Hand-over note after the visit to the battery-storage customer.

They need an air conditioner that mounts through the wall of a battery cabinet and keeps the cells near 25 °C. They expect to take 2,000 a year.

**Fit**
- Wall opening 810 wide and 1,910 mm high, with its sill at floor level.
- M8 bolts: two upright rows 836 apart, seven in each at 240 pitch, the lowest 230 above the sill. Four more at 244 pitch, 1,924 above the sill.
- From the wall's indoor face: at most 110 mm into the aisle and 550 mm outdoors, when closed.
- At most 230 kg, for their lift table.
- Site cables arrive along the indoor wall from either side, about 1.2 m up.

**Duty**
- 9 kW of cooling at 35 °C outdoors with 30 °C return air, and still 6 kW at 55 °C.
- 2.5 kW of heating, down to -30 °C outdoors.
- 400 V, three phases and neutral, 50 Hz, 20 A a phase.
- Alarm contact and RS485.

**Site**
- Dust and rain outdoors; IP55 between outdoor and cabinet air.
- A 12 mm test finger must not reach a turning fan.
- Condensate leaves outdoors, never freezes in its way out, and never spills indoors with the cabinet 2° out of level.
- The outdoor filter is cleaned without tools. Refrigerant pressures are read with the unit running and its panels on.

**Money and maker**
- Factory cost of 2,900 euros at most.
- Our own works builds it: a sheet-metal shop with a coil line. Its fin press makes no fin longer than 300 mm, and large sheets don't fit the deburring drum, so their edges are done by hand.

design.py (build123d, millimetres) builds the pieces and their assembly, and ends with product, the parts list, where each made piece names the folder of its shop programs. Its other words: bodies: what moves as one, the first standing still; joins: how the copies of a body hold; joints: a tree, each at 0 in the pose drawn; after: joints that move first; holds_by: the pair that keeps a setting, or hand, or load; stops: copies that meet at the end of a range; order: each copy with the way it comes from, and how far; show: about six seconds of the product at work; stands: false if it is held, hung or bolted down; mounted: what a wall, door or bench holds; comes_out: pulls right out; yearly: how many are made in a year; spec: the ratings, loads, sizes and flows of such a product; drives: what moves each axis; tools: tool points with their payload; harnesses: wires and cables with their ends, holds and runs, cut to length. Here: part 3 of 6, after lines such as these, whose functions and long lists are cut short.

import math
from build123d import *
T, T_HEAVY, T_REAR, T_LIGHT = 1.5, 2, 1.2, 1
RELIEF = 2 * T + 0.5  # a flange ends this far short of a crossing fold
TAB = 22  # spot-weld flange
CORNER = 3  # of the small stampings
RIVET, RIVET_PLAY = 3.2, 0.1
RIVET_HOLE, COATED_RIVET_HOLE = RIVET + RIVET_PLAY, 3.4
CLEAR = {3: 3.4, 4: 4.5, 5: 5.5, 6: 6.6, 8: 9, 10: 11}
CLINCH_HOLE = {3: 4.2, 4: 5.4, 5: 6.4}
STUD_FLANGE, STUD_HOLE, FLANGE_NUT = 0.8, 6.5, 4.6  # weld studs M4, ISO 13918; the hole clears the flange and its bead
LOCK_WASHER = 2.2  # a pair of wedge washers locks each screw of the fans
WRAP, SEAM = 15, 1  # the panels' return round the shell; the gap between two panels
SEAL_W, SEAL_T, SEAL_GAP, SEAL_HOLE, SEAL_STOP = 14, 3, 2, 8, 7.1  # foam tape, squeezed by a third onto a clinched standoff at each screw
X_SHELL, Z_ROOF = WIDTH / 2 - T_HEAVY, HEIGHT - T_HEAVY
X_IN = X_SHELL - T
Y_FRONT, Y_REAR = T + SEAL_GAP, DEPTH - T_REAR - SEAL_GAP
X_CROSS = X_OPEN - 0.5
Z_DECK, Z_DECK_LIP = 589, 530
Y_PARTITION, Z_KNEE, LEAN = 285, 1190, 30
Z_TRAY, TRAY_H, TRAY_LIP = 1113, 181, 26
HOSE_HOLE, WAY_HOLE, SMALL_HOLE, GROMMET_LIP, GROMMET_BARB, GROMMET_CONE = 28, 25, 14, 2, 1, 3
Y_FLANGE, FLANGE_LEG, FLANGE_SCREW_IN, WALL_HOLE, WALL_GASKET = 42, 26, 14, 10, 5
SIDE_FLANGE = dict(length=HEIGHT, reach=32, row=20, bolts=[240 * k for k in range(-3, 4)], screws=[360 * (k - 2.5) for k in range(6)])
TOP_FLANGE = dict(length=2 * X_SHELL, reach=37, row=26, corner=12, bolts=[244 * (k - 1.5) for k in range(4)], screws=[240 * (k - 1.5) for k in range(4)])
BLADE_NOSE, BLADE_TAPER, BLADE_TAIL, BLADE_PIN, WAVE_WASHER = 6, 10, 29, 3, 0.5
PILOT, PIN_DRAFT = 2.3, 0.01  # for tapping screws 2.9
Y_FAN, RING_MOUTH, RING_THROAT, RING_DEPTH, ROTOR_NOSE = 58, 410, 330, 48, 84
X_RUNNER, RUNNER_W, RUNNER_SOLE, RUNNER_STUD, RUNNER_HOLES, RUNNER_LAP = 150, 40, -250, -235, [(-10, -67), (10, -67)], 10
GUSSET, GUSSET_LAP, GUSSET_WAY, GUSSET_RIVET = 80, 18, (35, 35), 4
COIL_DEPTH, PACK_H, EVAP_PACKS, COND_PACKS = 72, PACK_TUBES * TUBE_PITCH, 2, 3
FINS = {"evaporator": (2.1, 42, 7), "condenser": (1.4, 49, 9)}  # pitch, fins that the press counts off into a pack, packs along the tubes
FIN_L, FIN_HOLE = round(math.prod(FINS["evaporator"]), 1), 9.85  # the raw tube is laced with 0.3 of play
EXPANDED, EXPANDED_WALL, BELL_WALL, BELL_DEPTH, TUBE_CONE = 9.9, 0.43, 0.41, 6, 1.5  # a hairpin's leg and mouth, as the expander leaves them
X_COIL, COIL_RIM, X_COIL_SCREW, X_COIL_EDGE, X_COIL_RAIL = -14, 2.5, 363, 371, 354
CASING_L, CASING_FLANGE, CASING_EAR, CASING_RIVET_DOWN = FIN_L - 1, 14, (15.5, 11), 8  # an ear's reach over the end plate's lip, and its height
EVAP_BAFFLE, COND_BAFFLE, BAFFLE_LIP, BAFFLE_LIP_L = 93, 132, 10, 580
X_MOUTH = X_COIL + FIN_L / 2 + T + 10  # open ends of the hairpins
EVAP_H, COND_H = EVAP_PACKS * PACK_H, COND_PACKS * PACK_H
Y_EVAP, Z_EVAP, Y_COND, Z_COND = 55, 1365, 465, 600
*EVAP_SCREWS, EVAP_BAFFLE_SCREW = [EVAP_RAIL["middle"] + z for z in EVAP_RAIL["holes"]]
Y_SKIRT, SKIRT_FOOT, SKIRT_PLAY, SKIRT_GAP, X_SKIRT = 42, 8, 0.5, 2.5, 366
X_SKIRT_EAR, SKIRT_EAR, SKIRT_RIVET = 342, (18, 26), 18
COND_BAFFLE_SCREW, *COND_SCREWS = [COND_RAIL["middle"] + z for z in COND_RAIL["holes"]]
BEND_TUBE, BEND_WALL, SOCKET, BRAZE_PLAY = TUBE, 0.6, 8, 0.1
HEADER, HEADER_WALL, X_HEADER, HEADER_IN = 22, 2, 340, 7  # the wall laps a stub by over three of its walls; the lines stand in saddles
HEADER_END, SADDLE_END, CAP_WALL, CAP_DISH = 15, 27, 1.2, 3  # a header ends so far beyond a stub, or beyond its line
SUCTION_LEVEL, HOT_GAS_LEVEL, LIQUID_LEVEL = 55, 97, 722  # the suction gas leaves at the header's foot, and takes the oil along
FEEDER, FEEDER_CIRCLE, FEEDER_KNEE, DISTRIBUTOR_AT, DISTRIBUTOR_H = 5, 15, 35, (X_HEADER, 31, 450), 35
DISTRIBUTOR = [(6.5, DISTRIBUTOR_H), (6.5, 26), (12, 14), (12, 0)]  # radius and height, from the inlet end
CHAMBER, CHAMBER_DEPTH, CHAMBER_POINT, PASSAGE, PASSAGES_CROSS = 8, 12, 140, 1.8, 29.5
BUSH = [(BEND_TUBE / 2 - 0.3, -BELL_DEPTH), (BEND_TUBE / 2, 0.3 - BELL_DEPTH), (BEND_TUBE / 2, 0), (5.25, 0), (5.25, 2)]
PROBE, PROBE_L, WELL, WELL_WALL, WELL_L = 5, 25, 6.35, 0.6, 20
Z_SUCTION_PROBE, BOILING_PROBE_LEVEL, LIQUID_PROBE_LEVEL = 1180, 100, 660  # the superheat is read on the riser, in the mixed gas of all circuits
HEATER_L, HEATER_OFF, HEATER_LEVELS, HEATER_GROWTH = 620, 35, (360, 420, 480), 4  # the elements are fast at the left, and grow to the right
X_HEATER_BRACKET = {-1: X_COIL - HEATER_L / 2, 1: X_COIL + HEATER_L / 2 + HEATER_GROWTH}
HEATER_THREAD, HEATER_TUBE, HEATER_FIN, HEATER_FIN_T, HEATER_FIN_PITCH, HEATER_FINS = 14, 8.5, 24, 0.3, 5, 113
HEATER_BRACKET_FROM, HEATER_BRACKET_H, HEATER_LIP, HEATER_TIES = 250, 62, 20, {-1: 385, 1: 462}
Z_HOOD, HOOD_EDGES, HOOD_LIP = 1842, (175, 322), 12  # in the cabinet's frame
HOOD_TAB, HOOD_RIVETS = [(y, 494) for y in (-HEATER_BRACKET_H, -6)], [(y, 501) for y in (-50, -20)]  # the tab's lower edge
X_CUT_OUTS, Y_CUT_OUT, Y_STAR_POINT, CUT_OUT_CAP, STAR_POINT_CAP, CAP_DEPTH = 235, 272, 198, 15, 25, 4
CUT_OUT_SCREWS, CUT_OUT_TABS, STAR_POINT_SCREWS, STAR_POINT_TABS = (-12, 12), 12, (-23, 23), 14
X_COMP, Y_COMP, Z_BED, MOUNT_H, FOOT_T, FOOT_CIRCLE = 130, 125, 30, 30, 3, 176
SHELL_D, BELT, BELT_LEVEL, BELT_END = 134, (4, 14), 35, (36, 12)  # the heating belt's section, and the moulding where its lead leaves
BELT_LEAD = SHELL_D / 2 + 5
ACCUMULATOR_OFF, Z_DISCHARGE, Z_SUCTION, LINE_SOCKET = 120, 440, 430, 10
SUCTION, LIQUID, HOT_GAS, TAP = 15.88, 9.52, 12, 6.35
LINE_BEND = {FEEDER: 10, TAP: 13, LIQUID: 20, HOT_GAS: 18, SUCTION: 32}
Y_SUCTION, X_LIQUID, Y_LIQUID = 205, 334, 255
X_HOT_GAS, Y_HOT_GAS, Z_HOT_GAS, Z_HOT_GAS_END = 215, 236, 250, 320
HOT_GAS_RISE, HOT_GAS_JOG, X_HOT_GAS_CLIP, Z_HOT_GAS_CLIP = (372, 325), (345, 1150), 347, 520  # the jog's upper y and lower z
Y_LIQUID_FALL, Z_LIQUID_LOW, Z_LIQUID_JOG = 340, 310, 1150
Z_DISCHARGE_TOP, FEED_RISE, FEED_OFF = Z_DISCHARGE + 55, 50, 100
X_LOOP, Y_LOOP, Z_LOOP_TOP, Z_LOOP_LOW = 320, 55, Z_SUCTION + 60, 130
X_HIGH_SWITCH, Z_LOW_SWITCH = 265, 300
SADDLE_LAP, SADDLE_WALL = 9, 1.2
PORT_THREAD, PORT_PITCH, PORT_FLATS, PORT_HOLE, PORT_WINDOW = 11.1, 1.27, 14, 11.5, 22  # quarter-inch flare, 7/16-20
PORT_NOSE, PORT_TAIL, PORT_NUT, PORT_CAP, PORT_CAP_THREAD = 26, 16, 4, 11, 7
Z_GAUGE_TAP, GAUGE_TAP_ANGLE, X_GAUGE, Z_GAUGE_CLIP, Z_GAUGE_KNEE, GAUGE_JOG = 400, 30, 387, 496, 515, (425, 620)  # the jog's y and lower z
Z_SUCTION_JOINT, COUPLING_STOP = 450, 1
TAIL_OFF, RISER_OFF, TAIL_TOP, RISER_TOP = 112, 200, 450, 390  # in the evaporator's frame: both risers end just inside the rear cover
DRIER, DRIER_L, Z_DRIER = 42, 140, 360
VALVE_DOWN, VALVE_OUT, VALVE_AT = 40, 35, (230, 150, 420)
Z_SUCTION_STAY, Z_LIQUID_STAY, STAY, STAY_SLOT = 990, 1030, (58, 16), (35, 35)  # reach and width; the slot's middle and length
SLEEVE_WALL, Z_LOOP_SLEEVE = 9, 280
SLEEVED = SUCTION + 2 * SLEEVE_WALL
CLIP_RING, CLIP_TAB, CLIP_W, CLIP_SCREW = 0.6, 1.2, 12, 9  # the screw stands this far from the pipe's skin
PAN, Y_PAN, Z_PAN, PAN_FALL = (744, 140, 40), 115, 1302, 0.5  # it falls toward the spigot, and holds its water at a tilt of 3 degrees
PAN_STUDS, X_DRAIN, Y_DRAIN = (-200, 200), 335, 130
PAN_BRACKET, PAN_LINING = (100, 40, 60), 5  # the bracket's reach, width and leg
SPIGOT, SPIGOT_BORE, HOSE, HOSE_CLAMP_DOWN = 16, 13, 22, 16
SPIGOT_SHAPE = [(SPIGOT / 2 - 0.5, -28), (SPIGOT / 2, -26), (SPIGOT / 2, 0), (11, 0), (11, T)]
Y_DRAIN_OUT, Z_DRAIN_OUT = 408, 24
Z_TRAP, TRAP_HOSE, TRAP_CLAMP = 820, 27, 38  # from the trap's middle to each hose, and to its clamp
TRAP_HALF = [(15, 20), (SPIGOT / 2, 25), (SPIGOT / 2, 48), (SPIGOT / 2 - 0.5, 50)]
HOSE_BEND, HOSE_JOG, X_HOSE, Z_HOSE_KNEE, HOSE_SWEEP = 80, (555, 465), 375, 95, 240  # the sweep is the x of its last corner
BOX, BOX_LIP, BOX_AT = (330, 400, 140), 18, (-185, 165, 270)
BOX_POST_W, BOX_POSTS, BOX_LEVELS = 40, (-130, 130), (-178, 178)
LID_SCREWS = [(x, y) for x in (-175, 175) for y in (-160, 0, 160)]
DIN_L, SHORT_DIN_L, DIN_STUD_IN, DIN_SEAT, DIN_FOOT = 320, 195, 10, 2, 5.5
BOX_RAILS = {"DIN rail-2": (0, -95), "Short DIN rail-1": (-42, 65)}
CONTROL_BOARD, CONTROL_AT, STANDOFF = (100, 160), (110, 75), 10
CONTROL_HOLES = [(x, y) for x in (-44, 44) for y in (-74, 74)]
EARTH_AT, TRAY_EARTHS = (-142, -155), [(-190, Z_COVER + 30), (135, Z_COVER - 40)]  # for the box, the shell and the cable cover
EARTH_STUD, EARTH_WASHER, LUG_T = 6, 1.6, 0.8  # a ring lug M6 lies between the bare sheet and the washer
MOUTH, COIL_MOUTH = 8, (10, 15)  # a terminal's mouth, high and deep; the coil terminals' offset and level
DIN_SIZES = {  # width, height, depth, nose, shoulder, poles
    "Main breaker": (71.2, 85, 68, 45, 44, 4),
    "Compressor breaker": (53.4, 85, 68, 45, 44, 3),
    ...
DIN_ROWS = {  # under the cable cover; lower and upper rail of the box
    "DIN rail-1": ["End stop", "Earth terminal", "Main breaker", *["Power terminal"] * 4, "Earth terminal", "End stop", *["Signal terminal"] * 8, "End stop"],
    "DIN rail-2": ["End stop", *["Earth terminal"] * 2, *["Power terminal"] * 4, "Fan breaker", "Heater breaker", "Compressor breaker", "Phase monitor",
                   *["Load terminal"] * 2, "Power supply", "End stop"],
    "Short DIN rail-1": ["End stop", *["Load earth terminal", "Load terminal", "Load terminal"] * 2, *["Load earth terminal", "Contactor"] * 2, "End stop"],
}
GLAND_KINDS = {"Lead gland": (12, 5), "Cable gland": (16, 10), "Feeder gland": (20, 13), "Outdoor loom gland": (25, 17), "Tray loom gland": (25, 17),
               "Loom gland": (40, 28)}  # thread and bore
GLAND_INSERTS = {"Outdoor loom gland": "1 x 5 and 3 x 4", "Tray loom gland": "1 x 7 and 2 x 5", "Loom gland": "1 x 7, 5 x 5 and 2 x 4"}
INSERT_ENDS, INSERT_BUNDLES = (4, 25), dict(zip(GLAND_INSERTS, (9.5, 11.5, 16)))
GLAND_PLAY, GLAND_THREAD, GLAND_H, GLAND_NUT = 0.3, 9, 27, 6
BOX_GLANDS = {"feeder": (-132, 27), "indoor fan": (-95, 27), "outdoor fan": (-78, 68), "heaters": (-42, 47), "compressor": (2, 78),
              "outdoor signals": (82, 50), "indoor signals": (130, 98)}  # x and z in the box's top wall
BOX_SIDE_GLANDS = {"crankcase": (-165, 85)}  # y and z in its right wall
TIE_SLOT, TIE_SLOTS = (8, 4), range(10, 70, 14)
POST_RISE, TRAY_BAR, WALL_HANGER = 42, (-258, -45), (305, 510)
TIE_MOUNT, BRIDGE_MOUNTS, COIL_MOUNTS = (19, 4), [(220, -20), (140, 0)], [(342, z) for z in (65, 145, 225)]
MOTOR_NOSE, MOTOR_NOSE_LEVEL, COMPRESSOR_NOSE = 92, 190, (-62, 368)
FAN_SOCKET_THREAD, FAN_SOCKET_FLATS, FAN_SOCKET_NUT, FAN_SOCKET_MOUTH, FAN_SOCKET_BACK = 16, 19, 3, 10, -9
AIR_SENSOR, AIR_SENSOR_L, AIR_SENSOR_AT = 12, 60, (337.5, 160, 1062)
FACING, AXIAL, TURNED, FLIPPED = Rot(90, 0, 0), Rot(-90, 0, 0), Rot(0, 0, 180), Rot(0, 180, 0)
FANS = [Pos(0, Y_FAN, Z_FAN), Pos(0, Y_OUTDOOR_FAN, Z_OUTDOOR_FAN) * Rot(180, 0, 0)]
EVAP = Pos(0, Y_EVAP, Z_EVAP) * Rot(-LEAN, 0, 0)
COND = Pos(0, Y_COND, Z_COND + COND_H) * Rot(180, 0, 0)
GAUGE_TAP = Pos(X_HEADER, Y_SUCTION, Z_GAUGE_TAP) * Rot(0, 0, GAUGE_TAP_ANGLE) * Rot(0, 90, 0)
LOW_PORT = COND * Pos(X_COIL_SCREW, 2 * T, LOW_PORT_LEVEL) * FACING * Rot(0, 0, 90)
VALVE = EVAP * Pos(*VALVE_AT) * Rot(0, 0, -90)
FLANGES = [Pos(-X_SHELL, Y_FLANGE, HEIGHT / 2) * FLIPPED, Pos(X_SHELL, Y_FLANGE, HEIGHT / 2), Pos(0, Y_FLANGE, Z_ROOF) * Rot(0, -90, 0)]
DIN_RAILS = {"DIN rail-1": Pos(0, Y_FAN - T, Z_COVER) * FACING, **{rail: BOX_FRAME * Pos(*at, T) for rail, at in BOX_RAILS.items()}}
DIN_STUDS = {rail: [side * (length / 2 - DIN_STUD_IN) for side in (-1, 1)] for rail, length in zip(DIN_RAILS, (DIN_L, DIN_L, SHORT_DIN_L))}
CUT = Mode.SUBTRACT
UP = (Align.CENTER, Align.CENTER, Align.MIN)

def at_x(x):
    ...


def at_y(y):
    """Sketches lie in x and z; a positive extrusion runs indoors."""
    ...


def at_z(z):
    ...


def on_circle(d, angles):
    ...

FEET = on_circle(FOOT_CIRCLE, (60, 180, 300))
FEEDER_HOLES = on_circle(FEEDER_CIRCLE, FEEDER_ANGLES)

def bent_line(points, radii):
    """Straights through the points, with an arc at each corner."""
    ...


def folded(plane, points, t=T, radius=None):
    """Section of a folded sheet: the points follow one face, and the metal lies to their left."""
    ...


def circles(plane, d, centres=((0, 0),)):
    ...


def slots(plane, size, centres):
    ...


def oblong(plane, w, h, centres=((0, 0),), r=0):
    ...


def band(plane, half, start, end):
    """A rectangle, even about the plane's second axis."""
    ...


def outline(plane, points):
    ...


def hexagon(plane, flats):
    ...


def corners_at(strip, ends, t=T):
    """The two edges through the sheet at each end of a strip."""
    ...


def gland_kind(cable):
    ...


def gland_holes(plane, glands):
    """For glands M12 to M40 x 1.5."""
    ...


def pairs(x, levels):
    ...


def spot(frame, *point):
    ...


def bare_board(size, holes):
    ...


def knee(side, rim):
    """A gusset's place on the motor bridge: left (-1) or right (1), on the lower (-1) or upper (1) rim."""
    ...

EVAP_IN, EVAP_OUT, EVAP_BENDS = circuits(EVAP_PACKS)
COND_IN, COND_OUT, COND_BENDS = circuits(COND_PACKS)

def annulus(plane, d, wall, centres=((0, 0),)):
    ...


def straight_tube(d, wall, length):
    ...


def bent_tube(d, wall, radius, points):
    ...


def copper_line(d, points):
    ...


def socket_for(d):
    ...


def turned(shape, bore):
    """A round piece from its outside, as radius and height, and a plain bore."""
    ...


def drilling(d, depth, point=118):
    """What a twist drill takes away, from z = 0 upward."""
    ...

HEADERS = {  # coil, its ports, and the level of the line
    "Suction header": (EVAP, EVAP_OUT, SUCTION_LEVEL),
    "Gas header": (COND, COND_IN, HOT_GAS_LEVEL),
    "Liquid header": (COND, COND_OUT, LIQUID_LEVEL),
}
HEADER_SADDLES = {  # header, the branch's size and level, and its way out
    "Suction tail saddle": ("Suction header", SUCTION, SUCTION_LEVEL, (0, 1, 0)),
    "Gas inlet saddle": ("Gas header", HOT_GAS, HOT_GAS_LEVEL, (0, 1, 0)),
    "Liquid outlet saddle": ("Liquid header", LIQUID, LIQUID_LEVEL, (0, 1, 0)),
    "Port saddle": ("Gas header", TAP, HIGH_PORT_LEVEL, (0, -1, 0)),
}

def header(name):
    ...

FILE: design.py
def make_liquid_header():
    return header("Liquid header")


def make_distributor():
    """Five like passages leave the chamber's cone. They throttle far more than the feeders, so each circuit gets its share within 3 %."""
    crossing = Vector(0, 0, PASSAGES_CROSS)
    with BuildPart() as body:
        add(turned(DISTRIBUTOR, 0))
        extrude(circles(at_z(DISTRIBUTOR_H), socket_for(LIQUID)), -SOCKET, mode=CUT)
        add(Pos(0, 0, DISTRIBUTOR_H) * FLIPPED * drilling(CHAMBER, CHAMBER_DEPTH, CHAMBER_POINT), mode=CUT)
        for x, y in FEEDER_HOLES:
            add(Pos(x, y) * drilling(socket_for(FEEDER), SOCKET + 1), mode=CUT)
            way = Vector(x, y, SOCKET) - crossing
            extrude(circles(Plane(crossing, z_dir=way), PASSAGE), way.length, mode=CUT)
    return body.part


def make_feeder_bush():
    return turned(BUSH, socket_for(FEEDER))


def feeder_way(k):
    x, y = DISTRIBUTOR_AT[0] + FEEDER_HOLES[k][0], DISTRIBUTOR_AT[1] + FEEDER_HOLES[k][1]
    port = EVAP_IN[-1 - k]
    return [(x, y, DISTRIBUTOR_AT[2] + SOCKET), (x, y, port[1] + FEEDER_KNEE), (x, *port), (X_MOUTH - BELL_DEPTH, *port)]


def feeder(k):
    return copper_line(FEEDER, feeder_way(k))


def make_feeder_a():
    return feeder(0)


def make_feeder_b():
    return feeder(1)


def make_feeder_c():
    return feeder(2)


def make_feeder_d():
    return feeder(3)


def make_feeder_e():
    return feeder(4)


def make_probe_well():
    return straight_tube(WELL, WELL_WALL, WELL_L)


def make_coil_probe():
    with BuildPart() as probe:
        extrude(circles(at_z(WELL_L), PROBE), -PROBE_L)
        fillet(probe.edges().sort_by(Axis.Z)[-1], 2)
    return probe.part


def baffle(height, screw):
    """Closes the gap over a coil."""
    with BuildPart() as plate:
        extrude(folded(at_x(0), [(-BAFFLE_LIP, 0), (T, 0), (T, height)]), BAFFLE_LIP_L / 2, both=True)
        extrude(band(at_y(T), X_COIL_EDGE, RELIEF, height), T)
        extrude(slots(at_y(T), 4, pairs(X_COIL_SCREW, [screw])), T, mode=CUT)
    return plate.part


def make_evaporator_baffle():
    return baffle(EVAP_BAFFLE, EVAP_BAFFLE_SCREW - EVAP_H)


def make_evaporator_skirt():
    """The coil's bottom plate: it shuts the foot of the fins and falls into the drain pan, as do its wings before the end plates' flanges.
    From its ridge over the pan's rim a dry leg goes down to the terminal tray, and stops air passing under the coil."""
    (width, height), floor = SKIRT_EAR, Z_TRAY + TRAY_H + SKIRT_PLAY + T_LIGHT
    edge = spot(EVAP, 0, -SKIRT_GAP, 0)
    ridge = edge.Z + (edge.Y - Y_SKIRT) * math.tan(math.radians(LEAN))
    foot = [(Y_SKIRT, floor), (Y_SKIRT - SKIRT_FOOT, floor)]
    with BuildPart() as skirt:
        extrude(folded(at_x(0), [(edge.Y, edge.Z), (Y_SKIRT, ridge), *foot], T_LIGHT), X_SKIRT, both=True)
        extrude(folded(at_x(0), [(Y_SKIRT, ridge - 2 * RELIEF), *foot], T_LIGHT), X_CROSS, both=True)
        extrude(oblong(Plane(EVAP), CASING_L, COIL_DEPTH + SKIRT_GAP, [(X_COIL, (COIL_DEPTH - SKIRT_GAP) / 2)]), -T_LIGHT)
        for x in (-X_SKIRT_EAR, X_SKIRT_EAR):
            extrude(folded(Plane(EVAP * at_x(x).location), [(-SKIRT_GAP, -T_LIGHT), (0, -T_LIGHT), (0, height)], T_LIGHT), width / 2, both=True)
        extrude(slots(Plane(EVAP * at_y(0).location), RIVET, pairs(X_SKIRT_EAR, [SKIRT_RIVET])), T_LIGHT, mode=CUT)
    return skirt.part


def make_condenser_baffle():
    return baffle(COND_BAFFLE, -COND_BAFFLE_SCREW)


# ======== Heaters

def heater_bracket(side):
    x = X_HEATER_BRACKET[side]
    section = [(side * X_COIL_EDGE, 0), (x, 0), (x, -HEATER_BRACKET_H), (x + side * HEATER_LIP, -HEATER_BRACKET_H)]
    with BuildPart() as bracket:
        extrude(folded(at_z(HEATER_BRACKET_FROM), section[::side]), EVAP_H - HEATER_BRACKET_FROM)
        extrude(circles(at_x(x), HEATER_THREAD + 0.5, [(-HEATER_OFF, z) for z in HEATER_LEVELS]), side * T, mode=CUT)
        extrude(circles(at_x(x), RIVET_HOLE, HOOD_RIVETS), side * T, mode=CUT)
        extrude(slots(at_y(0), 4, [(side * X_COIL_SCREW, z) for z in EVAP_SCREWS[2:]]), T, mode=CUT)
        extrude(oblong(at_y(-HEATER_BRACKET_H), *TIE_SLOT[::-1], [(x + side * HEATER_LIP / 2, HEATER_TIES[side])], r=1), -T, mode=CUT)
    return bracket.part


def make_left_heater_bracket():
    return heater_bracket(-1)


def make_right_heater_bracket():
    return heater_bracket(1)


def make_heater_hood():
    """It screens the roof's lining from the elements. If the air stops, their plume gathers under it, round the caps of both cut-outs.
    The self-resetting one hangs over the top element. The hand-reset one stands at the front edge, 70 aside and 40 over the nearest element:
    the heat left after a mains cut brings the air there to about 75 C, live elements to 170 C."""
    (left, right), (front, rear), low = X_HEATER_BRACKET.values(), HOOD_EDGES, Z_HOOD - HOOD_LIP
    a, b = (spot(EVAP, 0, *corner) for corner in HOOD_TAB)
    with BuildPart() as hood:
        extrude(folded(at_x(left + RELIEF), [(rear, Z_HOOD), (front, Z_HOOD), (front, low)]), right - left - 2 * RELIEF, (1, 0, 0))
        extrude(folded(at_y(a.Y), [(right, low), (right, Z_HOOD), (left, Z_HOOD), (left, low)]), b.Y - a.Y, (0, 1, 0))
        for x in (left, right - T):
            extrude(outline(at_x(x), [(a.Y, low), (a.Y, a.Z), (b.Y, b.Z), (b.Y, low)]), T)
            extrude(circles(Plane(EVAP * at_x(x).location), RIVET_HOLE, HOOD_RIVETS), T, mode=CUT)
        for y, cap, screws in ((Y_CUT_OUT, CUT_OUT_CAP, CUT_OUT_SCREWS), (Y_STAR_POINT, STAR_POINT_CAP, STAR_POINT_SCREWS)):
            extrude(circles(at_z(Z_HOOD), cap + 0.5, [(X_CUT_OUTS, y)]), -T, mode=CUT)
            extrude(circles(at_z(Z_HOOD), PILOT, [(X_CUT_OUTS + x, y) for x in screws]), -T, mode=CUT)
    return hood.part


def make_heater():
    seat = HEATER_L / 2
    with BuildPart() as heater:
        extrude(circles(at_z(0), HEATER_TUBE), seat + 25, both=True)
        extrude(hexagon(at_z(-seat), 19), 5)
        for side in (-1, 1):
            extrude(circles(at_z(side * seat), HEATER_THREAD), side * 15)
        extrude(oblong(at_z(0), 6.3, 0.8), seat + 36, both=True)  # push-on tabs
        with BuildSketch(Plane.XZ):
            with GridLocations(0, HEATER_FIN_PITCH, 1, HEATER_FINS):
                Rectangle(HEATER_FIN / 2, HEATER_FIN_T, align=(Align.MIN, Align.CENTER))
        revolve()  # a ring for each turn of the wound fin
    return heater.part


def make_cut_out():
    with BuildPart() as switch:
        extrude(oblong(at_z(0), 32, 9, r=4), 0.7)
        extrude(circles(at_z(0), 16), 11)
        extrude(circles(at_z(0), CUT_OUT_CAP), -CAP_DEPTH)
        extrude(oblong(at_z(11), 6.3, 0.8, [(0, side * CUT_OUT_TABS / 2) for side in (-1, 1)]), 9)
        extrude(circles(at_z(0), CLEAR[3], [(x, 0) for x in CUT_OUT_SCREWS]), 1, mode=CUT)
    return switch.part


def make_star_point_cutout():
    """Its tabs stand face to face with ribs between them: over 9 mm of air and 25 mm of creepage with the receptacles on.
    The reset button looks to the front, before a shield."""
    with BuildPart() as switch:
        extrude(oblong(at_z(0), 54, 10, r=4), 0.7)
        extrude(circles(at_z(0), 36), 14)
        extrude(circles(at_z(0), STAR_POINT_CAP), -CAP_DEPTH)
        extrude(oblong(at_z(14), 6.3, 0.8, [(0, k * STAR_POINT_TABS) for k in (-1, 0, 1)]), 9)
        extrude(oblong(at_z(14), 20, 1.5, [(0, side * STAR_POINT_TABS / 2) for side in (-1, 1)]), 10)
        extrude(band(at_y(0), 8, 0, 14), 1.5 * STAR_POINT_TABS)
        extrude(band(at_y(-1.5 * STAR_POINT_TABS), 18, 0, 30), 1.5)  # shield
        extrude(circles(at_y(-1.5 * STAR_POINT_TABS), 7, [(0, 7)]), 7)  # button
        extrude(circles(at_z(0), CLEAR[3], [(x, 0) for x in STAR_POINT_SCREWS]), 1, mode=CUT)
    return switch.part


# ======== Compressor and lines

def make_compressor():
    """Hermetic rotary compressor with its accumulator; the feet lie on z = 0."""
    discharge, suction = Z_DISCHARGE - Z_BED - MOUNT_H, Z_SUCTION - Z_BED - MOUNT_H
    can = [(ACCUMULATOR_OFF, 0)]
    with BuildPart() as unit:
        extrude(circles(at_z(-15), SHELL_D), 370)
        extrude(circles(at_z(110), 80, can), 230)
        fillet(unit.edges().filter_by(GeomType.CIRCLE), 24)
        with BuildSketch():
            with PolarLocations(FOOT_CIRCLE / 4, 3, start_angle=60):
                SlotCenterToCenter(FOOT_CIRCLE / 2, 40)
        extrude(amount=FOOT_T)
        extrude(circles(at_z(0), CLEAR[8], FEET), FOOT_T, mode=CUT)
        elbow = [(ACCUMULATOR_OFF, 0, 115), (ACCUMULATOR_OFF, 0, 60), (55, 0, 60)]
        sweep(circles(Plane(elbow[0]), 19), Wire(bent_line(elbow, [30])))
        extrude(oblong(at_z(240), 40, 36, [(74, 0)]), 25)  # strap
        extrude(oblong(at_z(345), 36, 44, [(-32, 0)], r=8), 34)  # terminal cover
        extrude(circles(at_x(COMPRESSOR_NOSE[0]), 18, [(0, COMPRESSOR_NOSE[1])]), 14)  # its cable gland
        for centre, top, line in (([(0, 0)], discharge, LIQUID), (can, suction, SUCTION)):
            extrude(circles(at_z(top), line + 2.5, centre), -35)
            extrude(circles(at_z(top), line + BRAZE_PLAY, centre), -LINE_SOCKET - 1, mode=CUT)
    return unit.part


def make_crankcase_heater():
    """A belt round the sump, hooked shut by its spring. It keeps refrigerant from condensing in the oil while the compressor rests in the cold."""
    (thick, wide), (long, deep) = BELT, BELT_END
    with BuildPart() as belt:
        extrude(circles(at_z(0), SHELL_D + 2 * thick), wide / 2, both=True)
        fillet(belt.edges().filter_by(GeomType.CIRCLE), thick / 2)
        extrude(oblong(at_x(0), deep, wide + 2, [(-BELT_LEAD, 0)], r=3), long / 2, both=True)
        extrude(circles(at_z(0), SHELL_D), wide, both=True, mode=CUT)
    return belt.part


def make_compressor_mount():
    with BuildPart() as mount:
        extrude(circles(at_z(0), 40), MOUNT_H)
        extrude(circles(at_z(MOUNT_H / 2), 8), MOUNT_H / 2 + 23, both=True)
    return mount.part


def discharge_way():
    top = Z_DISCHARGE_TOP
    return [(X_COMP, Y_COMP, Z_DISCHARGE - LINE_SOCKET), (X_COMP, Y_COMP, top), (X_HOT_GAS, Y_HOT_GAS, top), (X_HOT_GAS, Y_HOT_GAS, Z_HOT_GAS_END - LINE_SOCKET)]


def hot_gas_way():
    end, (x, y), (y_jog, z_jog) = spot(COND, X_HEADER, COND_IN[0][0] + HEADER_IN, HOT_GAS_LEVEL), HOT_GAS_RISE, HOT_GAS_JOG
    return [(X_HOT_GAS, Y_HOT_GAS, Z_HOT_GAS_END), (X_HOT_GAS, Y_HOT_GAS, Z_HOT_GAS), (x, Y_HOT_GAS, Z_HOT_GAS), (x, y, Z_HOT_GAS), (x, y, z_jog),
            (end.X, y_jog, end.Z), end]


def liquid_way():
    start, y, low = spot(COND, X_HEADER, COND_OUT[-1][0] + HEADER_IN, LIQUID_LEVEL), Y_LIQUID_FALL, Z_LIQUID_LOW
    return [start, (X_HEADER, y, start.Z), (X_HEADER, y, low), (X_LIQUID, Y_LIQUID, low), (X_LIQUID, Y_LIQUID, Z_DRIER + LINE_SOCKET)]


def riser_knee(x, y, off):
    """Where an upright line turns to lean with the evaporator, so far behind its leaving face."""
    lean = math.radians(LEAN)
    return x, y, Z_EVAP + ((y - Y_EVAP) * math.cos(lean) - off) / math.sin(lean)


def liquid_riser_way():
    x, off, _ = VALVE_AT
    return [(X_LIQUID, Y_LIQUID, Z_DRIER + DRIER_L - LINE_SOCKET), (X_LIQUID, Y_LIQUID, Z_LIQUID_JOG), riser_knee(x, Y_LIQUID, off),
            spot(VALVE, 0, 0, LINE_SOCKET - VALVE_DOWN)]


def feed_way():
    x, y, z = DISTRIBUTOR_AT
    top = z + DISTRIBUTOR_H + FEED_RISE
    return [spot(VALVE, 0, VALVE_OUT - LINE_SOCKET, 0), spot(VALVE, 0, VALVE_OUT + LINE_BEND[LIQUID] + 5, 0), spot(EVAP, VALVE_AT[0] + 2 * VALVE_OUT, FEED_OFF, top),
            spot(EVAP, x, y, top), spot(EVAP, x, y, z + DISTRIBUTOR_H - SOCKET)]


def suction_tail_way():
    """It rises to the top of the coil, so that no liquid drains to the resting compressor."""
    return [spot(EVAP, X_HEADER, *at) for at in ((EVAP_OUT[0][0] + HEADER_IN, SUCTION_LEVEL), (TAIL_OFF, SUCTION_LEVEL), (TAIL_OFF, TAIL_TOP), (RISER_OFF, TAIL_TOP),
                                                 (RISER_OFF, RISER_TOP + COUPLING_STOP))]


def suction_riser_way():
    return [(X_HEADER, Y_SUCTION, Z_SUCTION_JOINT + COUPLING_STOP), riser_knee(X_HEADER, Y_SUCTION, RISER_OFF), spot(EVAP, X_HEADER, RISER_OFF, RISER_TOP)]


def suction_loop_way():
    """A deep loop keeps the compressor's shaking off the riser."""
    x, top, low = X_COMP + ACCUMULATOR_OFF, Z_LOOP_TOP, Z_LOOP_LOW
    return [(x, Y_COMP, Z_SUCTION - LINE_SOCKET), (x, Y_COMP, top), (X_LOOP, Y_LOOP, top), (X_LOOP, Y_LOOP, low), (X_HEADER, Y_SUCTION, low),
            (X_HEADER, Y_SUCTION, Z_SUCTION_JOINT)]


def gauge_way():
    """From the suction loop along the right wall to the low-side service port. It rises all the way, so no oil stays in it."""
    y, (y_jog, z_jog) = Y_SUCTION + (X_GAUGE - X_HEADER) * math.tan(math.radians(GAUGE_TAP_ANGLE)), GAUGE_JOG
    end = spot(LOW_PORT, 0, 0, SOCKET - PORT_TAIL)
    return [spot(GAUGE_TAP, 0, 0, SUCTION / 2), (X_GAUGE, y, Z_GAUGE_TAP), (X_GAUGE, y, Z_GAUGE_KNEE), (X_GAUGE, y_jog, z_jog), (end.X, y_jog, end.Z), end]


def make_gauge_line():
    return copper_line(TAP, gauge_way())


def make_discharge_loop():
    return copper_line(LIQUID, discharge_way())


def make_hot_gas_pipe():
    with BuildPart() as pipe:
        add(copper_line(HOT_GAS, hot_gas_way()))
        extrude(circles(at_z(Z_HOT_GAS), socket_for(TAP), [(X_HIGH_SWITCH, Y_HOT_GAS)]), HOT_GAS, mode=CUT)
    return pipe.part


def make_liquid_pipe():
    return copper_line(LIQUID, liquid_way())


def make_liquid_riser():
    return copper_line(LIQUID, liquid_riser_way())


def make_feed_pipe():
    return copper_line(LIQUID, feed_way())


def make_suction_tail():
    return copper_line(SUCTION, suction_tail_way())


def make_suction_riser():
    return copper_line(SUCTION, suction_riser_way())


def sleeve(d, points):
    return bent_tube(d + 2 * SLEEVE_WALL, SLEEVE_WALL, LINE_BEND[d], points)

def make_suction_sleeve():
    """From the header down to the deck. It bulges over the probe, whose lead leaves by a slit."""
    start, well = spot(EVAP, X_HEADER, COIL_DEPTH, SUCTION_LEVEL), [(X_HEADER, Y_SUCTION - (SUCTION + WELL) / 2)]
    lead = Z_SUCTION_PROBE + WELL_L - PROBE_L
    with BuildPart() as foam:
        add(sleeve(SUCTION, [start, *suction_tail_way()[1:-1], suction_riser_way()[1], (X_HEADER, Y_SUCTION, Z_DECK + GROMMET_LIP)]))
        extrude(circles(at_z(lead), WELL + 2 * SLEEVE_WALL, well), PROBE_L + SLEEVE_WALL)
        extrude(oblong(at_z(lead), WELL + 1, WELL + 3, well), PROBE_L + 1, mode=CUT)
        extrude(oblong(at_z(lead), WELL + 1, 2 * SLEEVE_WALL, well), -PROBE_L, mode=CUT)
    return foam.part


def make_loop_sleeve():
    with BuildPart() as foam:
        add(sleeve(SUCTION, [(X_LOOP, Y_LOOP, Z_LOOP_SLEEVE), *suction_loop_way()[3:-1], (X_HEADER, Y_SUCTION, Z_DECK - T - GROMMET_CONE)]))
        extrude(circles(Plane(GAUGE_TAP), TAP + 3 * SADDLE_WALL), SLEEVED, mode=CUT)
    return foam.part


def make_feed_sleeve():
    x, y, z = DISTRIBUTOR_AT
    return sleeve(LIQUID, [spot(VALVE, 0, VALVE_OUT, 0), *feed_way()[1:-1], spot(EVAP, x, y, z + DISTRIBUTOR_H + FEED_RISE / 2)])


def make_valve_wrap():
    """Round the valve's body and outlet; the coil stays free."""
    with BuildPart() as wrap:
        extrude(circles(at_z(0), 32), 21, both=True)
        extrude(circles(at_y(VALVE_OUT), 26), VALVE_OUT)
        extrude(circles(at_z(-12), 18), VALVE_DOWN, mode=CUT)
        extrude(circles(at_z(0), 11.5), -VALVE_DOWN, mode=CUT)
        extrude(circles(at_y(VALVE_OUT), 11.5), VALVE_OUT, mode=CUT)
    return wrap.part


def saddle(line, branch=TAP):
    """Brazed over a hole in a line along x, it gives a branch a socket 8 deep."""
    with BuildPart() as fitting:
        extrude(circles(at_x(0), line + 2 * SADDLE_WALL), round(branch) / 2 + SADDLE_LAP, both=True)
        split(bisect_by=at_z(SADDLE_WALL))
        extrude(circles(at_z(line / 2 + SOCKET), branch + 3 * SADDLE_WALL), -SOCKET - line / 3)
        extrude(circles(at_x(0), line + BRAZE_PLAY), branch + SADDLE_LAP, both=True, mode=CUT)
        extrude(circles(at_z(0), branch + BRAZE_PLAY), line / 2 + SOCKET, mode=CUT)
    return fitting.part


def make_suction_loop():
    with BuildPart() as pipe:
        add(copper_line(SUCTION, suction_loop_way()))
        extrude(circles(at_x(X_LOOP), socket_for(TAP), [(Y_LOOP, Z_LOW_SWITCH)]), -SUCTION, mode=CUT)
        extrude(circles(Plane(GAUGE_TAP), socket_for(TAP)), SUCTION, mode=CUT)
    return pipe.part


def make_pipe_stay():
    """Its foot is spot welded to the side wall; the slot takes up the scatter of a bent line."""
    reach, width = STAY
    with BuildPart() as stay:
        extrude(folded(at_z(0), [(0, -TAB), (0, T), (-reach, T)]), width / 2, both=True)
        fillet(corners_at(stay, [(0, -TAB, 0), (-reach, T, 0)]), CORNER)
        with BuildSketch(at_y(T)):
            with Locations((-STAY_SLOT[0], 0)):
                SlotOverall(STAY_SLOT[1], CLEAR[4])
        extrude(amount=T, mode=CUT)
    return stay.part


def p_clip(d):
    """A band that is spread and closed round a pipe. What it holds runs along z; the tab points to +x and its seat faces +y."""
    outer, screw = d / 2 + CLIP_RING, d / 2 + CLIP_SCREW
    with BuildPart() as clip:
        extrude(circles(at_z(0), 2 * outer), CLIP_W / 2, both=True)
        extrude(oblong(at_y(outer), screw + 6, CLIP_W, [(screw / 2 + 3, 0)], r=3), CLIP_TAB)
        extrude(circles(at_z(0), d), CLIP_W, both=True, mode=CUT)
        extrude(circles(at_y(outer), 5.3, [(screw, 0)]), CLIP_TAB, mode=CUT)
    return clip.part


def coupling(line):
    """Its stop lies on z = 0."""
    with BuildPart() as sleeve:
        extrude(annulus(at_z(-LINE_SOCKET), line + BRAZE_PLAY + 2, 1), 2 * LINE_SOCKET + COUPLING_STOP)
        extrude(annulus(at_z(0), line + 1, 1), COUPLING_STOP)
    return sleeve.part


def make_header_cap():
    """Dished, for the pressure."""
    bore, rim = (HEADER + BRAZE_PLAY) / 2, HEADER / 2 + CAP_WALL
    with BuildPart() as cap:
        with BuildSketch(Plane.XZ):
            with BuildLine():
                TangentArc((0, CAP_WALL - CAP_DISH), (bore, 0), tangent=(1, 0))
                Polyline((bore, 0), (bore, SOCKET), (rim, SOCKET), (rim, -1))
                TangentArc((0, -CAP_DISH), (rim, -1), tangent=(1, 0))
                Line((0, -CAP_DISH), (0, CAP_WALL - CAP_DISH))
            make_face()
        revolve()
    return cap.part


def make_filter_drier():
    socket = (LIQUID + BRAZE_PLAY) / 2
    half = [(4, LINE_SOCKET), (socket, LINE_SOCKET), (socket, 0), (6, 0), (6, 18), (DRIER / 2, 32)]
    with BuildPart() as drier:
        revolve(outline(Plane.XZ, half + [(r, DRIER_L - z) for r, z in half[::-1]]))
    return drier.part


def make_expansion_valve():
    with BuildPart() as valve:
        extrude(circles(at_z(-12), 18), 74)
        extrude(circles(at_z(25), 38), 28)  # stepper coil
        ports = ((at_z(-VALVE_DOWN), VALVE_DOWN), (at_y(VALVE_OUT), VALVE_OUT))
        for mouth, length in ports:
            extrude(circles(mouth, 11.5), length)
        for (mouth, length), bore in zip(ports, (7, 6)):
            extrude(circles(mouth, LIQUID + BRAZE_PLAY), LINE_SOCKET, mode=CUT)
            extrude(circles(mouth, bore), length + 5, mode=CUT)
    return valve.part


def make_pressure_switch():
    with BuildPart() as switch:
        extrude(circles(at_z(-2), TAP), 22)
        extrude(circles(at_z(20), 20), 28)
    return switch.part


def make_service_port():
    """Quarter-inch flare, 7/16-20, under its cap."""
    with BuildPart() as port:
        extrude(circles(at_z(-2), TAP), 22)
        extrude(hexagon(at_z(20), 12), 6)
        extrude(circles(at_z(26), 11), 4)
        extrude(hexagon(at_z(30), 14), 11)
    return port.part


def make_bulkhead_service_port():
    """Quarter-inch flare, 7/16-20, with a long thread for its lock nut."""
    with BuildPart() as port:
        extrude(circles(at_z(0), PORT_THREAD), PORT_NOSE)
        chamfer(port.edges().sort_by(Axis.Z)[-1], 2)
        extrude(hexagon(at_z(0), PORT_FLATS), -6)
        extrude(circles(at_z(0), 9.5), -PORT_TAIL)
        extrude(circles(at_z(-PORT_TAIL), TAP + BRAZE_PLAY), SOCKET, mode=CUT)
    return port.part


def make_port_cap():
    with BuildPart() as cap:
        extrude(hexagon(at_z(0), PORT_FLATS), PORT_CAP)
        extrude(circles(at_z(0), PORT_THREAD), PORT_CAP_THREAD, mode=CUT)
    return cap.part


# ======== Drain

def open_box(length, width, height, t, lip=0):
    """Floor on z = 0 and four walls that close at the corners, with or without an outward lip."""
    with BuildPart() as box:
        for across, half, run in ((at_y(0), length / 2, width / 2), (at_x(0), width / 2, length / 2)):
            wall = [(half, 0), (half, height - t), (half + lip, height - t)] if lip else [(half, 0), (half, height)]
            extrude(folded(across, [(-a, z) for a, z in wall[::-1]] + wall, t), run - 2 * t, both=True)
            low, high = 3 * t, height - (3 * t if lip else 0)
            extrude(oblong(across, t, high - low, pairs(half - t / 2, [(low + high) / 2])), run - t - 0.2, both=True)
    return box.part


def make_drain_pan():
    """Its corners and their reliefs are TIG welded tight; without the beads."""
    with BuildPart() as pan:
        add(open_box(*PAN, T_LIGHT))
        extrude(circles(at_z(0), SPIGOT_BORE, [(X_DRAIN, Y_DRAIN - Y_PAN)]), T_LIGHT, mode=CUT)
    return pan.part


def make_pan_lining():
    """Keeps the cold pan from sweating onto the fan; it is cut away at the brackets and the spigot."""
    reach, width, _ = PAN_BRACKET
    with BuildPart() as lining:
        extrude(oblong(at_z(0), PAN[0] - 4 * T_LIGHT, PAN[1] - 4 * T_LIGHT), -PAN_LINING)
        extrude(oblong(at_z(0), width + 2, 2 * reach + 2, [(x, Y_FAN - Y_PAN) for x in PAN_STUDS]), -PAN_LINING, mode=CUT)
        extrude(oblong(at_z(0), 2 * SPIGOT, 2 * SPIGOT, [(X_DRAIN, Y_DRAIN - Y_PAN)]), -PAN_LINING, mode=CUT)
    return lining.part


def make_drain_spigot():
    return turned(SPIGOT_SHAPE, SPIGOT_BORE)


def make_pan_hose():
    return straight_tube(HOSE, (HOSE - SPIGOT) / 2, Z_PAN - 7 - Z_TRAP - TRAP_HOSE)


def make_drain_trap():
    """A silicone lip lets water down and keeps outdoor air out. It holds no water, and hangs in the warm indoor chamber; drawn open."""
    return turned([(r, -z) for r, z in TRAP_HALF[::-1]] + TRAP_HALF, SPIGOT_BORE)


def make_drain_hose():
    return bent_tube(HOSE, (HOSE - SPIGOT) / 2, HOSE_BEND, [
        (X_DRAIN, Y_DRAIN, Z_TRAP - TRAP_HOSE), (X_DRAIN, Y_DRAIN, HOSE_JOG[0]), (X_HOSE, Y_DRAIN, HOSE_JOG[1]), (X_HOSE, Y_DRAIN, Z_HOSE_KNEE),
        (HOSE_SWEEP, Y_DRAIN_OUT, Z_DRAIN_OUT), (X_SHELL - 6, Y_DRAIN_OUT, Z_DRAIN_OUT)])


def make_hose_clamp():
    with BuildPart() as clamp:
        extrude(annulus(at_z(0), HOSE + 1.6, 0.8), 4, both=True)
        extrude(oblong(at_z(0), 8, 5, [(0, -HOSE / 2 - 2.6)]), 4, both=True)
    return clamp.part


# ======== Electrics

def make_electrical_box():
    """The side lips run on round the corners, so that the seal bears everywhere. The corners are welded shut before coating; without the beads."""
    lip = BOX_LIP - T - 0.5
    with BuildPart() as box:
        add(open_box(*BOX, T, BOX_LIP))
        extrude(oblong(at_z(BOX[2]), lip, BOX[1] + 2 * BOX_LIP, pairs(BOX[0] / 2 + BOX_LIP - lip / 2, [0])), -T)
        extrude(oblong(at_z(BOX[2]), BOX[0] + 2 * T, lip, [(0, side * (BOX[1] / 2 + BOX_LIP - lip / 2)) for side in (-1, 1)]), -T)
        extrude(circles(at_z(0), CLEAR[5], [(x, y) for x in BOX_POSTS for y in BOX_LEVELS]), T, mode=CUT)
        extrude(circles(at_z(0), 4, [(x + stud, y) for rail, (x, y) in BOX_RAILS.items() for stud in DIN_STUDS[rail]]), T, mode=CUT)
        extrude(circles(at_z(0), EARTH_STUD, [EARTH_AT]), T, mode=CUT)
        extrude(circles(Plane((*CONTROL_AT, 0)), CLINCH_HOLE[3], CONTROL_HOLES), T, mode=CUT)
        extrude(circles(at_z(BOX[2]), SEAL_STOP, LID_SCREWS), -T, mode=CUT)
        extrude(gland_holes(at_y(BOX[1] / 2), BOX_GLANDS), T, mode=CUT)
        extrude(gland_holes(at_x(BOX[0] / 2), BOX_SIDE_GLANDS), -T, mode=CUT)
    return box.part


def make_box_lid():
    """The folds stiffen the edges between the screws and shed water."""
    y = BOX[1] / 2 + BOX_LIP + RELIEF
    with BuildPart() as lid:
        extrude(folded(at_x(0), [(-y, -WRAP), (-y, 0), (y, 0), (y, -WRAP)], T_HEAVY), BOX[0] / 2 + BOX_LIP, both=True)
        extrude(circles(at_z(0), CLEAR[4], LID_SCREWS), T_HEAVY, mode=CUT)
    return lid.part


def make_lid_seal():
    with BuildPart() as seal:
        extrude(oblong(at_z(0), BOX[0] + 2 * BOX_LIP, BOX[1] + 2 * BOX_LIP, r=5), SEAL_T)
        extrude(oblong(at_z(0), BOX[0] + 2 * T, BOX[1] + 2 * T, r=2), SEAL_T, mode=CUT)
        extrude(circles(at_z(0), SEAL_HOLE, LID_SCREWS), SEAL_T, mode=CUT)
    return seal.part


def make_control_board():
    return bare_board(CONTROL_BOARD, CONTROL_HOLES)


def din_rail(length):
    """Hat rail 35 x 7.5 to EN 60715."""
    with BuildPart() as rail:
        extrude(folded(at_x(0), [(-17.5, 6.5), (-13.5, 6.5), (-13.5, 0), (13.5, 0), (13.5, 6.5), (17.5, 6.5)], 1, 0.8), length / 2, both=True)
        with BuildSketch():
            with GridLocations(25, 0, length // 25 + 1, 1):
                SlotOverall(15, 5.3)
        extrude(amount=1, mode=CUT)
    return rail.part


def mouths(name, end):
    """Where wires enter a rail device, at its upper (1) or lower (-1) end, from left to right."""
    width, height, _, _, shoulder, poles = DIN_SIZES[name]
    return [(width / poles * (k - (poles - 1) / 2), end * height / 2, DIN_FOOT + 0.55 * shoulder) for k in range(poles)]


COIL_MOUTHS = [(side * COIL_MOUTH[0], -DIN_SIZES["Contactor"][1] / 2, COIL_MOUTH[1]) for side in (-1, 1)]


def din_device(name):
    """Its foot takes a 35 mm hat rail along x."""
    width, height, depth, nose, shoulder, poles = DIN_SIZES[name]
    with BuildPart() as device:
        Box(width, height, shoulder + DIN_FOOT, align=UP)
        Box(width, nose, depth + DIN_FOOT, align=UP)
        Box(width, 32, DIN_FOOT, align=UP, mode=CUT)
        extrude(oblong(at_z(DIN_FOOT), width, 35.2), -1.2, mode=CUT)
        if entries := mouths(name, 1) + mouths(name, -1):
            with Locations(*entries):
                Box(0.7 * width / poles, 2 * MOUTH, MOUTH, mode=CUT)
            screws = [(x, y - math.copysign(min(MOUTH, (height - nose) / 4), y)) for x, y, _ in entries]
            extrude(circles(at_z(shoulder + DIN_FOOT), min(6, 0.6 * width / poles), screws), -4, mode=CUT)
        if name == "Contactor":
            with Locations(*COIL_MOUTHS):
                Box(6, 2 * MOUTH, 6, mode=CUT)
        if name.endswith("breaker"):
            extrude(oblong(at_z(depth + DIN_FOOT), width - 8, 7, [(0, 6)]), 8)  # toggle
    return device.part


def cable_gland(kind):
    """A loom's gland has a rubber insert that fills its bore and closes on each cable in a hole of its own."""
    thread, bore = GLAND_KINDS[kind]
    with BuildPart() as gland:
        extrude(circles(at_z(GLAND_H), thread), -GLAND_H - GLAND_THREAD)
        fillet(gland.edges().sort_by(Axis.Z)[-1], 2.5)
        extrude(hexagon(at_z(0), thread + 5), 6.5)
        extrude(hexagon(at_z(10), thread + 5), 13)
        extrude(circles(at_z(GLAND_H), bore), -GLAND_H - GLAND_THREAD, mode=CUT)
        if kind in GLAND_INSERTS:
            low, high = INSERT_ENDS
            extrude(annulus(at_z(low), bore, (bore - INSERT_BUNDLES[kind]) / 2), high - low)
    return gland.part


def gland_nut(kind):
    thread, _ = GLAND_KINDS[kind]
    return hex_nut(thread, thread + 6, GLAND_NUT)


def make_fan_socket():
    with BuildPart() as socket:
        extrude(circles(at_z(FAN_SOCKET_BACK), FAN_SOCKET_THREAD), FAN_SOCKET_MOUTH - FAN_SOCKET_BACK)
        extrude(circles(at_z(0), 20), -3)
        extrude(annulus(at_z(FAN_SOCKET_MOUTH), 12, 1.8), -9, mode=CUT)
    return socket.part


def make_tie_mount():
    side, height = TIE_MOUNT
    with BuildPart() as mount:
        extrude(oblong(at_z(0), side, side, r=2), 1.5)
        extrude(oblong(at_z(0), 8, 8, r=1), height)
        extrude(oblong(at_z(1.5), 8, 4), 1.4, mode=CUT)
        extrude(oblong(at_z(1.5), 4, 8), 1.4, mode=CUT)
    return mount.part


def make_air_sensor():
    with BuildPart() as sensor:
        extrude(circles(at_z(0), AIR_SENSOR), AIR_SENSOR_L / 2, both=True)
        fillet(sensor.edges().sort_by(Axis.Z)[-1], 3)
        extrude(circles(at_z(12), 2.5, on_circle(AIR_SENSOR, range(0, 360, 60))), 12, mode=CUT)  # air slots
    return sensor.part


# ======== Standard parts

def grommet(hole, bore, rim, blind=False):
    """It is pushed in from one side, cone first."""
    r, tip = hole / 2, -T - GROMMET_CONE
    with BuildPart() as ring:
        revolve(outline(Plane.XZ, [(0, GROMMET_LIP), (rim / 2, GROMMET_LIP), (rim / 2, 0), (r, 0), (r, -T), (r + GROMMET_BARB, -T), (r - 0.5, tip), (0, tip)]))
        fillet(ring.edges().filter_by(GeomType.CIRCLE).sort_by(Axis.Z)[-1], 1.2)
        extrude(circles(at_z(tip), bore), GROMMET_LIP - tip - (0.8 if blind else 0), mode=CUT)
    return ring.part


def pan_screw(d, length, head, height):
    with BuildPart() as screw:
        extrude(circles(at_z(0), head), height)
        fillet(screw.edges().sort_by(Axis.Z)[-1], 0.55 * height)
        extrude(circles(at_z(0), d), -length)
        with BuildSketch(at_z(height)):
            Rectangle(d, 0.2 * d)
            Rectangle(0.2 * d, d)
        extrude(amount=-0.6 * height, mode=CUT)
    return screw.part


def hex_bolt(d, length, flats, height):
    with BuildPart() as bolt:
        extrude(hexagon(at_z(0), flats), height)
        extrude(circles(at_z(0), d), -length)
    return bolt.part


def hex_nut(d, flats, height):
    with BuildPart() as nut:
        extrude(hexagon(at_z(0), flats), height)
        extrude(circles(at_z(0), d), height, mode=CUT)
    return nut.part


def lock_nut(d, flats, height, overall):
    """With a nylon insert."""
    with BuildPart() as nut:
        add(hex_nut(d, flats, height))
        add(turned([(0.47 * flats, height), (0.4 * flats, overall)], d))
    return nut.part


def washer(bore, d, thickness):
    return straight_tube(d, (d - bore) / 2, thickness)


def make_flange_nut():
    with BuildPart() as nut:
        add(hex_nut(4, 7, FLANGE_NUT))
        add(turned([(5, 0), (5, 0.8), (3.4, 1.4)], 4))
    return nut.part


def clinch_nut(d, body):
    with BuildPart() as nut:
        extrude(annulus(at_z(0), body, (body - d) / 2), 2)
        extrude(annulus(at_z(0), CLINCH_HOLE[d], (CLINCH_HOLE[d] - d) / 2), -0.9)
    return nut.part


def clinch_stud(d, length):
    """Its head is pressed flush into the sheet."""
    with BuildPart() as stud:
        Cylinder(d / 2, length, align=UP)
    return stud.part


def weld_stud(d, length):
    with BuildPart() as stud:
        extrude(circles(at_z(0), d + 1.5), STUD_FLANGE)
        extrude(circles(at_z(0), d), length)
    return stud.part


def blind_rivet(d, grip):
    """As set."""
    r, head, bulb = d / 2, 0.4 * d, 0.7 * d
    with BuildPart() as rivet:
        revolve(outline(Plane.XZ, [(0, 0.4), (1, 0.4), (1, head), (bulb, head - 0.2), (d, 0.45), (d, 0), (r, 0), (r, -grip), (bulb, -grip),
                                   (bulb, -grip - 2), (r + 0.1, -grip - 4), (0, -grip - 4)]))
    return rivet.part


def make_blade_pin():
    with BuildPart() as pin:
        extrude(circles(at_z(0), 5.2), 1.8)
        fillet(pin.edges().sort_by(Axis.Z)[-1], 1.2)
        extrude(circles(at_z(0), BLADE_PIN), -12)
    return pin.part


# ======== Where the copies stand

LEFT, RIGHT, FRONT, REAR, BELOW, ABOVE = (-1, 0, 0), (1, 0, 0), (0, -1, 0), (0, 1, 0), (0, 0, -1), (0, 0, 1)
SIDES = {-1: "Left side-1", 1: "Right side-1"}


def seat(x, y, z, way):
    """A place with its z along the way."""
    return Plane((x, y, z), z_dir=way).location


def across(a, b, x, way):
    """A place for a U-tube between two of a coil's holes."""
    return Plane((x, (a[0] + b[0]) / 2, (a[1] + b[1]) / 2), x_dir=(0, b[0] - a[0], b[1] - a[1]), z_dir=way).location


def fin_places(name):
    """Tier by tier; the packs are counted from the right plate."""
    (coil, tiers, _), (pitch, count, along) = COILS[name], FINS[name]
    return [coil * Pos(X_COIL + FIN_L / 2 - (k + 1) * count * pitch, 0, tier * PACK_H) * Plane.YZ.location for tier in range(tiers) for k in range(along)]


def on_both_sides(frame, level=0):
    return [frame * Pos(-X_IN, T, level) * FLIPPED, frame * Pos(X_IN, T, level)]


def behind_front(points):
    return [seat(x, Y_FRONT + T, z, FRONT) for x, z in points]


def behind_rear(points):
    return [seat(x, Y_REAR - T, z, REAR) for x, z in points]


def along_flange(k, x, way):
    return [FLANGES[k] * seat(x, -FLANGE_SCREW_IN, z, way) for z in (SIDE_FLANGE, SIDE_FLANGE, TOP_FLANGE)[k]["screws"]]


def rail_nuts(name, frames, x, levels):
    sides = [(frame, side) for frame in frames for side in (-1, 1)]
    return {f"{name}-{n}": [frame * seat(side * x, 2 * T, z, REAR) for z in levels] for n, (frame, side) in enumerate(sides, 1)}


def din_places():
    """Devices stand side by side, centred on their rail."""
    places = {name: {} for name in DIN_SIZES}
    for rail, row in DIN_ROWS.items():
        x = -sum(DIN_SIZES[name][0] for name in row) / 2
        for name in row:
            places[name].setdefault(rail, []).append(DIN_RAILS[rail] * Pos(x + DIN_SIZES[name][0] / 2, 0, DIN_SEAT))
            x += DIN_SIZES[name][0]
    return places


def on_clip(clip, d, off, way):
    """A place on the axis of a P-clip's screw, so far beyond its seat."""
    return clip * seat(d / 2 + CLIP_SCREW, d / 2 + CLIP_RING + off, 0, way)


def stay_for(clip, d):
    """On the right wall, under the clip's seat."""
    at = on_clip(clip, d, 0, REAR).position
    return Pos(X_IN, at.Y, at.Z) * Rot(180 * (at.Y < clip.position.Y), 0, 0)


def on_header(name):
    """A saddle's place."""
    tube, _, level, way = HEADER_SADDLES[name]
    coil, ports, _ = HEADERS[tube]
    return coil * Plane((X_HEADER, ports[0][0], level), x_dir=ABOVE, z_dir=way).location


def in_gussets(sides, off=0):
    """In the large holes of each motor bridge's gussets that face the deck."""
    return {bridge: [fan * knee(side, -1) * Pos(*GUSSET_WAY, off) for side in sides] for bridge, fan in BRIDGES.items()}


def on_deck(x, y, facing, way):
    """A cable post's place: it stands on the deck (1) or hangs under it (-1), turned by an angle from facing indoors."""
    return Pos(x, y, Z_DECK - T * (way < 0)) * Rot(0, 0, facing) * FACING * Rot(0, 0, 180 * (way < 0)) * Pos(0, POST_RISE)


def on_washers(seats):
    return {owner: [place * Pos(0, 0, LOCK_WASHER) for place in places] for owner, places in seats.items()}


def glands_of(kind):
    found = {sheet: [place for cable, place in glands.items() if gland_kind(cable) == kind] for sheet, glands in GLANDS.items()}
    return {sheet: places for sheet, places in found.items() if places}


def nuts_of(glands):
    return {sheet: [place * seat(0, 0, -T, BELOW) for place in places] for sheet, places in glands.items()}


COILS = {"evaporator": (EVAP, EVAP_PACKS, EVAP_BENDS), "condenser": (COND, COND_PACKS, COND_BENDS)}
FIN_PACKS = {"evaporator": "Fin pack", "condenser": "Condenser fin pack"}
BRIDGES = {f"Motor bridge-{n}": fan for n, fan in enumerate(FANS, 1)}
KNEES = {bridge: [fan * knee(side, rim) for side, rim in pairs(1, (-1, 1))] for bridge, fan in BRIDGES.items()}
FAN_PLATES = [fan * Rot(0, 180 * k, 0) for k, fan in enumerate(FANS)]  # with the runners' studs below
RUNNERS = {bridge: [plate * Pos(side * X_RUNNER, 0) for side in SIDES] for bridge, plate in zip(BRIDGES, FAN_PLATES)}
